Subject: Power socket for our hot-swap server modules

Hello,

Our server modules slide on rails into a chassis and draw 48 V DC from its backplane. We need the socket half of that power connection: a right-angle board-to-board connector, soldered to our board, with its mouth facing along the board. We use 250,000 a year and want to pay no more than about €1.20 each.

The plug on the module exists and can't change. Its blade is 1.7 mm thick and 8 mm tall, with an insulated copper face on each side and a 7 degree nose 2 mm long. The blade's centre sits 5 mm above the board. Two 6.25 mm guide posts stand 10 mm apart, 0.4 mm above that centre, each with a flat 1.3 mm from its axis on the blade's side. Two thin shroud edges run 3.2 to 3.7 mm either side of centre. Fully home, the posts are 14 mm past your front face, the shroud 8.3 mm and the blade 7.3 mm. The rails bring the plug within 0.5 mm of true.

It must carry 25 A out and 25 A back with no more than 30 °C rise, in air from -30 to 65 °C, and withstand 1,000 V between the two sides. Plastics must be UL 94 V-0. Plugging in should take no more than 5 N and pulling out at least 2 N, over 150 matings. Some technicians shove; allow 80 N at the end of travel.

Room on the board is 21 mm wide and 25 mm deep, 11 mm above the board and 4.5 mm below its top face. Boards are 1.6 to 2.4 mm thick. Soldering reaches 260 °C, and the socket must stay in place beforehand without a clamp.

A connector shop will make it. Its toolroom will maintain no mould with more than one side action, and it has nobody for hand fitting, so everything must go together in straight machine strokes.

Regards,
Chassis purchasing

The designer's answer:

**Two circuits on one thin blade**

The blade carries supply on one face and return on the other, so I need two contacts that press toward each other and never touch, even with the plug out. Each takes 25 A; I size for 30 A. Air at 65 °C plus a 30 °C rise puts the springs at 95 °C for years, so they must keep their force when warm. The mechanical cases are 5 N of plugging force on the contacts and 80 N of shove, which must go into the housing instead.

The blade stands upright, 5 mm above the board. The shortest current path would be fingers rising straight from the board, but even reaching to the blade's top edge they could be only about 8 mm long. Lifting a 0.65 mm finger by 0.26 mm at that length gives 1.5 × 120,000 × 0.65 × 0.26 / 8² = 475 MPa before any preload, and high-conductivity spring copper yields at 430 MPa. So the fingers lie along the mating axis, where I have depth.

Each contact becomes an upright plate parallel to the blade's face, with fingers pointing forward and solder tails pointing down. The right angle lies in the flat outline, so the strip needs no 90 degree bend and the current crosses no joint. The two contacts are opposite hands, because the fingers lean opposite ways.

**Fingers that start under load**

I use three fingers a side, 1.35 mm wide at 1.9 mm pitch. One wide spring would touch a crooked blade at one edge. A fourth finger at this pitch would put the lowest edge at 1.48 mm above the board. Below it I still need a 0.55 mm slot and the 0.78 mm deep toe by which the contact rests on the housing floor, which leaves 0.15 mm for that floor.

From bend to crown a finger is 13.6 mm long. At rest the crowns stand 1.19 mm apart, so the blade lifts each by 0.26 mm. That alone gives little force. I could close the gap to 0.67 mm, but the blade's nose, 1.2 mm thick at its end, would then force the flared tips steeply apart, and the insulation gap would nearly halve. Instead the die bends each finger 1.1 degrees further than it sits, another 0.26 mm at the crown, and lands on a rib in the housing hold it back.

Total deflection is 0.52 mm. With a rigid root the stress is 1.5 × 120,000 × 0.65 × 0.52 / 13.6² = 330 MPa. A 10 mm finger would reach 610 MPa. The same rigid root would give 2.3 N a finger, but the plate behind it gives way, and I estimate 1.3 to 1.5 N, still to be tested.

The material is zirconium copper C15100, temper H08: 430 MPa yield, 95% IACS, little relaxation at 105 °C. A row of fingers has 3 × 1.35 × 0.65 = 2.6 mm² and about 0.09 mΩ, so it loses 0.08 W at 30 A. Phosphor bronze at 15% IACS would lose over six times that. Plain copper conducts well enough but relaxes when warm.

**Guiding the plug**

The guide bores are 6.6 mm with a 0.45 mm lead-in, so they catch a post up to 0.62 mm off line. No wall fits between the post flats and the shroud, so the sockets are C-shaped and open toward the middle. A central tower, 6.2 mm wide, holds the blade slot, 2 × 8.6 mm with its own 0.35 mm lead-in. The finger tips lie 0.18 mm outside the slot's edge, so the blade cannot stub on them.

The shroud lands on pads 8.3 mm in. The slot ends at 7.7 mm, so the blade stops 0.4 mm short of the rib.

**Holding the contacts without a cap**

A rear cap would fit in the 25 mm of depth, but it means another mould and another assembly stroke. The price speaks against it. Each plate slides into a 0.67 mm groove, and two barbs on its top edge bite 0.1 mm into the groove's roof. The roof is stepped from 8.85 to 8.65 mm, so the front barb passes under the rear section and cuts fresh plastic further in. Under the barbs, two half-sheared studs stand on ledges and take the thrust. The barbs resist plugging in; the grooves' closed front ends resist pulling out.

**On the board**

Four tails a side, 1.4 × 0.65 mm, go into 1.8 mm plated holes at 2.5 mm pitch, with the rows 3.4 mm apart. They reach 3.5 mm down, which leaves 1.1 mm showing under a 2.4 mm board. Two 2.4 mm pegs carry crush ribs 2.7 mm across for plain 2.6 mm holes; they hold the socket until it is soldered. Low standoffs leave room for solder.

A shove of 80 N puts 40 N on each peg, rooted 0.93 mm above the board: 37 N·mm over a 1.36 mm³ section, or 27 MPa, where the plastic bears some 180. It also tries to lift the front. A toe ahead of each front tail holds the housing down with about 23 N.

**Making it**

The housing is one moulding in PPS-GF40. PBT melts at about 225 °C, below the solder; PPS melts at about 280 °C. The mould opens along the mating axis. The cavity forms the outside, sockets and slot; the core forms the sunk band on top behind the tower, the finger pockets, grooves and the hollows behind the sockets. One slide from below forms the belly, pegs and floor slots, which uses up the one side action allowed. The outer walls, sockets, slot and finger pockets have 0.5 degree of draft; the contact grooves have none, to keep their 0.02 mm of play.

The contacts are stamped and formed in progressive dies from coil, one die for each hand. The 0.55 mm slots are 0.85 of the strip's thickness, which a punch survives. They are plated on the carrier: gold on the crowns only, tin on the tails, nickel elsewhere. Gold all over would spend the price where nothing rubs. There are no bought parts.

For assembly, the housing sits in a nest, and a machine pushes in both contacts together from the rear, fingers first. The finger edges ride up the ramped lands, so the middles of the crowns stay untouched. Then come a camera check of gap and tails and a voltage test.

**Check against the request**

- Room: met. 19 mm wide, 22.5 mm deep, 10 mm above the board, 3.8 mm below its top face.
- Boards of 1.6 to 2.4 mm: met, with 1.1 mm of tail under the thickest.
- Plug fit and 0.5 mm of misalignment: met, with 0.62 mm of catch.
- 25 A at 30 °C rise, in air from -30 to 65 °C: to be tested. At 30 A the fingers carry 11.4 A/mm².
- 1,000 V: to be tested. The nearest metal is 1.19 mm apart, at the crowns.
- Plugging force of 5 N: missed at the tolerance limits, otherwise to be tested. Six fingers at 1.5 N, a friction of 0.35 and the 7 degree nose give about 4.5 N. Truly rigid roots would give 6.8 N and miss. Half a degree too much bend adds 0.12 mm to the 0.52 mm of deflection and gives 4.5 × 0.64 / 0.52 = 5.5 N, which the limit on the bend, under the pull below, must prevent.
- Pull of 2 N: missed at the tolerance limits, otherwise to be tested. With a friction of only 0.3, I expect 2.3 N at the low end of the estimate. Half a degree of missing bend takes 0.12 of the 0.52 mm of deflection and leaves 2.3 × 0.40 / 0.52 = 1.8 N. A thin blade off centre, a loose seat and half a degree of missing bend could leave only 0.5 N on a finger, so samples at that corner must be pulled too. Before I release the contacts for tooling, their bend needs a limit closer than half a degree either way, worked out for both plugging and pull with the blade's thickness tolerance and the play of the seat; it may cost scrap and die setting.
- 150 matings: to be tested.
- 80 N shove: met by calculation, once soldered.
- V-0: to be confirmed at the thinnest walls round the slot.
- Soldering at 260 °C and grip before soldering: to be tested.
- One side action, straight strokes: met.
- €1.20 at 250,000 a year: not costed; moulding, stamping, plating and assembly must be priced at that volume before release. The single moulding, barbs in place of a cap, flat-outline contacts and spot gold serve it.

Three weak spots remain. Stress peaks in the notch of the lowest finger slot, by my estimate up to 385 MPa, and it may yield locally at the tolerance limits: half a degree too much bend gives 385 × 0.64 / 0.52 = 474 MPa against 430. The limit on the bend must therefore keep this notch below yield too. The ledges under the studs bend as the contacts go in, at an estimated 110 MPa, or 150 MPa with 0.05 mm more bite, close to what the plastic bears across its fibres; I want the first samples sectioned there, and the bite needs an upper limit before release, worked out from the tolerances of plate and groove. And some mould shut-offs close at 1 degree or less and will wear, so I have them made as hardened inserts that the toolroom can renew. The model still lacks the closer limit on the contacts' bend and the one on the barbs' bite.

design.py (build123d, millimetres) builds the pieces and their assembly, and ends with product, the parts list, where each made piece names the folder of its shop programs. Its other words: bodies: what moves as one, the first standing still; joins: how the copies of a body hold; order: each copy with the way it comes from, and how far; show: about six seconds of the product at work; stands: false if it is held, hung or bolted down; mounted: what a wall, door or bench holds; part_of: the larger machine; limbs: a latch, tab or flap that bends as part of its piece; yearly: how many are made in a year; spec: the ratings, loads, sizes and flows of such a product.

FILE: design.py
"""Right-angle board-to-board power receptacle with one split-blade position, 2 x 30 A.

In every piece, y = 0 is the mating face and z = 0 is the top of the board.
"""

from math import cos, radians, sin, tan

from build123d import *


# Housing
DRAFT = 0.5
SLOPE = tan(radians(DRAFT))
WIDTH, LENGTH, HEIGHT = 19, 22.5, 10
GUIDE_R, GUIDE_Z = 4.5, 5.4
GUIDE_X = WIDTH / 2 - GUIDE_R
BELLY, ROOF = GUIDE_Z - GUIDE_R, GUIDE_Z + GUIDE_R
TOWER_W, TOWER_L = 6.2, 8.5
SLIT_W, SLIT_LEAD = 1, 0.4
SLIT_X = TOWER_W / 2 + SLIT_W
BLEND_L = 1.5  # from the tower down to the sunk band between the two seams on top
STOP_H, STOP_PROUD = 5.2, 0.2  # pads at the ends of the slits, where the plug's shroud lands
BORE_D, BORE_LEAD, BORE_FLAT_X = 6.6, 0.45, 3.5  # for the plug's guide posts of 6.25 x 14, flat 1.3 from their axis
BORE_DEPTH = 15
WALL = 1  # round the coring behind the sockets
SLOT_W, SLOT_H, SLOT_LEAD = 2, 8.6, 0.35  # for the plug's split blade of 1.7 x 8, with a nose of 7 degrees
SLOT_Z = HEIGHT / 2
SLOT_DEPTH, FRONT_WALL = 7.7, 0.8
POCKET_X, POCKET_H, RIB_W = 2.42, 6.2, 0.8  # at the rear face
LAND_H, LAND_START = 1.2, 0.1  # lands on the rib: their height, and how proud they begin at the rear
KEEL_W, KEEL_Y, KEEL_Z = 7.2, 11, 0.3  # thicker floor under the terminals, which roots the ledges in the side walls
SEAT_Z, SEAT_PLAY, SEAT_LEAD, CLEAR = 1.1, 0.02, 0.4, 0.2
GROOVE_TOPS, GROOVE_STEP_Y = (8.65, 8.85), 19.5  # a roof of its own for each barb
PEG_D, PEG_L, PEG_TIP, PEG_X, PEG_Y = 2.4, 3.8, 0.3, 5.8, 19  # for board holes of 2.6
CRUSH_D, CRUSH_L, CRUSH_LEAD = 2.7, 2.2, 8  # over the pegs' ribs, their length in the board, degrees of lead-in
PAD_D, PAD_X, PAD_YS = 1.5, 7, (10.5, 21.5)  # standoffs

# Terminals
STRIP, CORNER_R = 0.65, 0.35
FINGERS, FINGER_PITCH, FINGER_W = 3, 1.9, 1.35
FINGER_ZS = [SLOT_Z + (i - (FINGERS - 1) / 2) * FINGER_PITCH for i in range(FINGERS)]
FINGER_GAP = FINGER_PITCH - FINGER_W
GAP_ZS = [z - FINGER_PITCH / 2 for z in FINGER_ZS]
FLARE, FLARE_L, TIP_W, TIP_L = 28, 1.2, 0.9, 0.7  # tips of full thickness, not coined thin
LEAN, ARM_L, BEND_R, ROOT_Y = 3.4, 13.6, 1.3, 16.2  # as the fingers rest on the lands, 1.2 between the crowns
FREE = 1.1  # degrees that each finger is bent further than it sits: its preload
SPREAD = 1.1  # degrees that the blade lifts it off the lands; with the give of the plate it then presses with 1.4 N
ROW_X = 1.7  # middle of each plate and of its row of tails
LAND_X = ROW_X - (ROOT_Y - SLOT_DEPTH) * tan(radians(LEAN)) - STRIP / 2 / cos(radians(LEAN))
PLATE_FRONT, PLATE_REAR, PLATE_BOTTOM = 16.65, 22.4, 0.4
STUB_Y = PLATE_FRONT - CORNER_R
GRIP_YS = (18, 21.2)  # at each a barb above and a foot below
BARB_RAMP, BARB_BACK, BARB_H, BITE = 1, 0.05, 0.2, 0.1
FOOT_D, FOOT_H = 1, 0.35  # half-sheared studs that stand on the seat
FOOT_Z = SEAT_Z + FOOT_D / 2
TAILS, TAIL_PITCH, TAIL_W, TAIL_L = 4, 2.5, 1.4, 3.5  # for plated holes of 1.8 in boards to 2.4 thick
TAIL_POINT_W, TAIL_POINT_L = 0.7, 0.7
TAIL_YS = [PLATE_REAR - TAIL_W / 2 - i * TAIL_PITCH for i in range(TAILS)]
HEEL_Y = TAIL_YS[-1] - TAIL_W / 2
TOE_L, TOE_LEAD = 1.3, 0.2  # ahead of the first tail: it rests on the seat and holds the housing down
TOE_Y = HEEL_Y - TOE_L


def facing_front(y):
    return Plane.XZ.offset(-y)


def facing_rear(y):
    return Plane(origin=(0, y, 0), x_dir=(-1, 0, 0), z_dir=(0, 1, 0))


def both_sides(corners):
    return corners + [(-x, *rest) for x, *rest in reversed(corners)]


def band_z(y):
    """Height of the band on top: flush with the roof at the slits, it sinks toward the rear with the draft"""
    return ROOF - (LENGTH - TOWER_L) * SLOPE - (y - TOWER_L) * SLOPE


def extrude_drafted(plane, depth, mode=Mode.ADD):
    """Extrudes the last sketch from its plane, narrowing by the draft on every wall."""
    for prism in extrude(amount=depth, mode=Mode.PRIVATE).solids():
        add(prism.draft(prism.faces().filter_by(Plane.XZ, reverse=True), plane, DRAFT), mode=mode)


def rear_hollows():
    """All that is open toward the housing's rear face."""
    rear = facing_front(LENGTH)
    with BuildPart() as hollows:
        # Pockets for the fingers, on both sides of the insulating rib
        with BuildSketch(rear), Locations((0, SLOT_Z)):
            Rectangle(2 * POCKET_X, POCKET_H)
            Rectangle(RIB_W, POCKET_H, mode=Mode.SUBTRACT)
        extrude_drafted(rear, LENGTH - FRONT_WALL)

        # Lands that ramp up along the rib: their front ends preload the fingers and set the gap between the crowns.
        # They bear on the fingers' edges, so the middle of each crown goes in untouched
        for z in GAP_ZS + [GAP_ZS[-1] + FINGER_PITCH]:
            with BuildSketch(rear), Locations((0, z)):
                Rectangle(RIB_W + 2 * LAND_START, LAND_H - 2 * (LENGTH - SLOT_DEPTH) * SLOPE)
            with BuildSketch(facing_front(SLOT_DEPTH)), Locations((0, z)):
                Rectangle(2 * LAND_X, LAND_H)
            loft(mode=Mode.SUBTRACT)

        # Seats of the plates: a stepped roof groove and a floor groove, whose two ends stop the plate square
        low, high = GROOVE_TOPS
        with BuildSketch(Plane.YZ.offset(ROW_X), Plane.YZ.offset(-ROW_X)):
            Polygon((LENGTH, SEAT_Z), (LENGTH, high), (GROOVE_STEP_Y, high), (GROOVE_STEP_Y, low), (PLATE_FRONT, low),
                    (PLATE_FRONT, SLOT_Z), (TOE_Y, SLOT_Z), (TOE_Y, SEAT_Z), align=None)
        extrude(amount=(STRIP + SEAT_PLAY) / 2, both=True)

        # Lead-ins of the grooves, and the ledges on which the feet stand
        mouth = [(STRIP / 2, LENGTH - SEAT_LEAD), ((STRIP + SEAT_LEAD) / 2, LENGTH)]
        with BuildSketch(Plane.XY.offset(KEEL_Z)), Locations((-ROW_X, 0), (ROW_X, 0)):
            Polygon(*both_sides(mouth), align=None)
        extrude(amount=high - KEEL_Z)
        x, y = ROW_X + STRIP / 2 + FOOT_H + CLEAR, GRIP_YS[0] - FOOT_D / 2 - CLEAR
        with BuildSketch(Plane.XY.offset(SEAT_Z)):
            Polygon((ROW_X, y - FOOT_D), (x - (LENGTH - y) * SLOPE, y), (x, LENGTH), (ROW_X, LENGTH), align=None)
            mirror(about=Plane.YZ)
        extrude(amount=FOOT_D + CLEAR, dir=(0, 0, 1))

        # Coring that keeps the walls even behind the guide sockets
        with BuildSketch(rear) as coring:
            with Locations((0, GUIDE_Z)):
                Rectangle(WIDTH - 2 * WALL, 2 * (GUIDE_R - WALL))
            fillet(coring.vertices().group_by(Axis.Y)[-1], GUIDE_R - WALL)
            Rectangle(2 * BORE_FLAT_X, 2 * HEIGHT, mode=Mode.SUBTRACT)
            fillet(coring.vertices().filter_by(lambda v: abs(v.X) < GUIDE_X - WALL or v.Y < GUIDE_Z - WALL), WALL / 2)
        extrude_drafted(rear, LENGTH - BORE_DEPTH - WALL)
    return hollows.part


def make_housing():
    front, root, rear = facing_rear(0), facing_front(TOWER_L), facing_front(LENGTH)
    with BuildPart() as housing:
        # Body, round at its upper corners
        with BuildSketch(rear) as body:
            with Locations((0, GUIDE_Z)):
                Rectangle(WIDTH, 2 * GUIDE_R)
            fillet(body.vertices().group_by(Axis.Y)[-1], GUIDE_R)
        extrude_drafted(rear, LENGTH)

        # Guide sockets and their lead-ins
        sockets = (-GUIDE_X, GUIDE_Z), (GUIDE_X, GUIDE_Z)
        with BuildSketch(front):
            with Locations(*sockets):
                Circle(BORE_D / 2)
            Rectangle(2 * BORE_FLAT_X, 2 * HEIGHT, mode=Mode.SUBTRACT)
        extrude_drafted(front, BORE_DEPTH, Mode.SUBTRACT)
        with Locations(front), Locations(*sockets):
            Cone(BORE_D / 2 + BORE_LEAD, BORE_D / 2 - BORE_LEAD, 2 * BORE_LEAD,
                 align=(Align.CENTER, Align.CENTER, Align.MIN), mode=Mode.SUBTRACT)

        # Gap between the sockets, and the band that runs on from it to the rear
        mouth = SLIT_X + TOWER_L * SLOPE
        side = [(mouth + SLIT_LEAD, 0), (mouth, SLIT_LEAD), (SLIT_X, TOWER_L)]
        with BuildSketch():
            Polygon(*both_sides(side), align=None)
        extrude(amount=HEIGHT, mode=Mode.SUBTRACT)
        with BuildSketch(Plane.YZ.offset(-SLIT_X)):
            Polygon((TOWER_L, band_z(TOWER_L)), (LENGTH, band_z(LENGTH)), (LENGTH, HEIGHT), (TOWER_L, HEIGHT), align=None)
        extrude(amount=SLIT_W + TOWER_W, mode=Mode.SUBTRACT)

        # Tower, blended into the band
        with BuildSketch(root):
            Rectangle(TOWER_W, HEIGHT, align=(Align.CENTER, Align.MIN))
        extrude_drafted(root, TOWER_L)
        with BuildSketch(Plane.YZ):
            end = TOWER_L + BLEND_L
            Polygon((TOWER_L, band_z(TOWER_L)), (end, band_z(end)), (TOWER_L, HEIGHT), align=None)
        extrude(amount=TOWER_W / 2, both=True)

        # Pads at the ends of the slits, and the keel under the terminals
        with BuildSketch(root), Locations((0, SLOT_Z)):
            Rectangle(2 * BORE_FLAT_X, STOP_H)
        extrude(amount=STOP_PROUD)
        floor = BELLY + WALL / 2
        with BuildSketch(Plane.XY.offset(KEEL_Z)), Locations((0, KEEL_Y)):
            Rectangle(KEEL_W, LENGTH - KEEL_Y, align=(Align.CENTER, Align.MIN))
        extrude(amount=floor - KEEL_Z)

        # Blade slot with its lead-in, and the hollows from the rear
        with BuildSketch(front), Locations((0, SLOT_Z)):
            Rectangle(SLOT_W, SLOT_H)
        extrude_drafted(front, SLOT_DEPTH, Mode.SUBTRACT)
        nose = housing.faces().filter_by(Plane.XZ).sort_by_distance((0, 0, SLOT_Z))[0]
        chamfer(nose.inner_wires()[0].edges(), SLOT_LEAD)
        add(rear_hollows(), mode=Mode.SUBTRACT)

        # Floor slots for the tails
        with BuildSketch(), Locations((-ROW_X, LENGTH), (ROW_X, LENGTH)):
            Rectangle(STRIP + SEAT_PLAY, LENGTH - HEEL_Y + CLEAR, align=(Align.CENTER, Align.MAX))
        extrude(amount=SEAT_Z, mode=Mode.SUBTRACT)

        # Board pegs, and standoffs that leave room for the solder
        pegs = (-PEG_X, PEG_Y), (PEG_X, PEG_Y)
        with BuildSketch(), Locations([(x, y) for x in (-PAD_X, PAD_X) for y in PAD_YS]):
            Circle(PAD_D / 2)
        extrude(amount=floor)
        with BuildSketch(Plane.XY.offset(-PEG_L)), Locations(*pegs):
            Circle(PEG_D / 2)
        extrude(amount=PEG_L + floor)
        chamfer(housing.edges().group_by(Axis.Z)[0], PEG_TIP)

        # Four crush ribs on each peg, the corners of a square, grip the board until it is soldered
        with BuildSketch(Plane.XY.offset(-CRUSH_L)) as ribs, Locations(*pegs):
            RegularPolygon(CRUSH_D / 2, 4)
        extrude(amount=CRUSH_L + floor)
        extrude(ribs.sketch, amount=PEG_TIP + CRUSH_L - PEG_L, taper=CRUSH_LEAD)
    return housing.part


def barbed_edge():
    """The plate's upper edge as (y, z, corner radius), from the top finger to the rear"""
    valleys = [top + BITE - BARB_H for top in GROOVE_TOPS]
    corners = [(PLATE_FRONT, FINGER_ZS[-1] + FINGER_W / 2, CORNER_R / 2), (PLATE_FRONT, valleys[0], CORNER_R / 2)]
    for y, valley in zip(GRIP_YS, valleys):
        corners += [(y - BARB_RAMP, valleys[0], 0), (y, valley + BARB_H, 0), (y + BARB_BACK, valley, 0)]
    return corners + [(PLATE_REAR, valleys[-1], 0)]


def tailed_edge():
    """The plate's lower edge likewise, from the rear: the tails, then the toe under the lowest finger"""
    side = [(TAIL_W / 2, PLATE_BOTTOM, CORNER_R), (TAIL_W / 2, TAIL_POINT_L - TAIL_L, 0), (TAIL_POINT_W / 2, -TAIL_L, 0)]
    tails = [(y + dy, z, r) for y in TAIL_YS for dy, z, r in both_sides(side)]
    toe = [(HEEL_Y, SEAT_Z, CORNER_R / 2), (TOE_Y + TOE_LEAD, SEAT_Z, 0), (TOE_Y, SEAT_Z + TOE_LEAD, 0),
           (TOE_Y, GAP_ZS[0] - FINGER_GAP / 2, 0)]
    return tails[1:-1] + toe


def make_right_terminal():
    crown = Vector(-ARM_L * sin(radians(LEAN)), ROOT_Y - ARM_L * cos(radians(LEAN)))
    flare = Vector(sin(radians(FLARE)), -cos(radians(FLARE)))
    neck = crown + flare * (FLARE_L - TIP_L)
    with BuildPart() as terminal:
        # Plate with barbs, solder tails and the roots of the fingers
        corners = barbed_edge() + tailed_edge()
        with BuildSketch(Plane.YZ) as plate:
            Polygon((STUB_Y, corners[-1][1]), *[(y, z) for y, z, _ in reversed(corners)], (STUB_Y, corners[0][1]), align=None)
            for y, z, radius in corners:
                if radius:
                    fillet(plate.vertices().sort_by_distance((y, z))[0], radius)
            with Locations([(ROOT_Y, z) for z in GAP_ZS]):
                SlotCenterToCenter(2 * (PLATE_FRONT - ROOT_Y), FINGER_GAP, mode=Mode.SUBTRACT)
        extrude(amount=STRIP / 2, both=True)

        # Feet that take the thrust of the barbs, on the outer face, and the pits that they are sheared from
        for face, mode in (STRIP / 2, Mode.ADD), (-STRIP / 2, Mode.SUBTRACT):
            with BuildSketch(Plane.YZ.offset(face)), Locations([(y, FOOT_Z) for y in GRIP_YS]):
                Circle(FOOT_D / 2)
            extrude(amount=FOOT_H, mode=mode)

        # Spring fingers: each leans in to its crown, then flares out to a tapered tip
        for z in FINGER_ZS:
            with BuildSketch(Plane.XY.offset(z)):
                with BuildLine():
                    FilletPolyline((0, STUB_Y), (0, ROOT_Y), crown, neck, radius=BEND_R + STRIP / 2)
                trace(line_width=STRIP)
            extrude(amount=FINGER_W / 2, both=True)
            with BuildSketch(Plane(neck + (0, 0, z), x_dir=flare, z_dir=flare.cross(Vector(0, 0, 1)))) as tip:
                Polygon((0, -FINGER_W / 2), (TIP_L, -TIP_W / 2), (TIP_L, TIP_W / 2), (0, FINGER_W / 2), align=None)
                fillet(tip.vertices().group_by(Axis.X)[-1], CORNER_R)
            extrude(amount=STRIP / 2, both=True)
    return terminal.part


def make_left_terminal():
    return mirror(make_right_terminal(), Plane.YZ)


if __name__ == "__main__":
    assembly = Compound(children=[
        Location((0, 0, PEG_L)) * make_housing(),  # Housing-1
        Location((-ROW_X, 0, PEG_L)) * make_left_terminal(),  # Left terminal-1
        Location((ROW_X, 0, PEG_L)) * make_right_terminal(),  # Right terminal-1
    ])

TERMINALS = ["Left terminal-1", "Right terminal-1"]
FINGER_BOX = [[-ROW_X, 0, GAP_ZS[0]], [ROW_X, STUB_Y, HEIGHT]]
CONTACT_STOCK = {"material": "copper", "alloy": "C15100 (CuZr)", "temper": "H08"}
product = {
    "name": "Board-to-board backplane power connector, right-angle receptacle",
    "yearly": 250000,
    "pieces": {
        "Housing": {"folder": "housing", "material": "PPS-GF40", "finish": "#7d7f88 plastic"},
        # Plated reel to reel on the carrier: gold on the crowns only, tin on the tails and nickel on the rest
        "Left terminal": {"folder": "left_terminal", **CONTACT_STOCK, "finish": "gold"},
        "Right terminal": {"folder": "right_terminal", **CONTACT_STOCK, "finish": "gold"},
    },
    "bodies": {"receptacle": ["Housing-1", *TERMINALS]},
    # The barbs and the feet grip each plate, not a smooth fit all round
    "joins": [[terminal, "Housing-1", "press"] for terminal in TERMINALS],
    "limbs": [
        {"name": "left fingers", "of": "Left terminal-1", "box": FINGER_BOX,
         "at": [0, STUB_Y, SLOT_Z], "axis": [0, 0, -1], "range": [0, SPREAD]},
        {"name": "right fingers", "of": "Right terminal-1", "box": FINGER_BOX,
         "at": [0, STUB_Y, SLOT_Z], "axis": [0, 0, 1], "range": [0, SPREAD]},
    ],
    "order": [
        {"put": ["Housing-1"]},
        {"put": TERMINALS, "from": [0, 1, 0], "travel": LENGTH},
    ],
    "show": [{"move": {"left fingers": angle, "right fingers": angle}, "seconds": 1.5} for angle in (SPREAD, 0, SPREAD, 0)],
    "stands": False,
    "mounted": ["Housing-1"],  # the board holds it by the pegs and by the soldered tails
    "part_of": "server backplane",
    "spec": {
        "size": [WIDTH, LENGTH, HEIGHT + PEG_L],
        "grams": 4.5,
        "mates": [],
        "volts": 48,
        "amps": {terminal: 30 for terminal in TERMINALS},
        # The greatest mating force of the whole position, laid on each terminal
        "loads": [{"on": terminal, "newtons": 4.5, "way": [0, 1, 0]} for terminal in TERMINALS],
        "celsius": [-40, 105],
    },
}
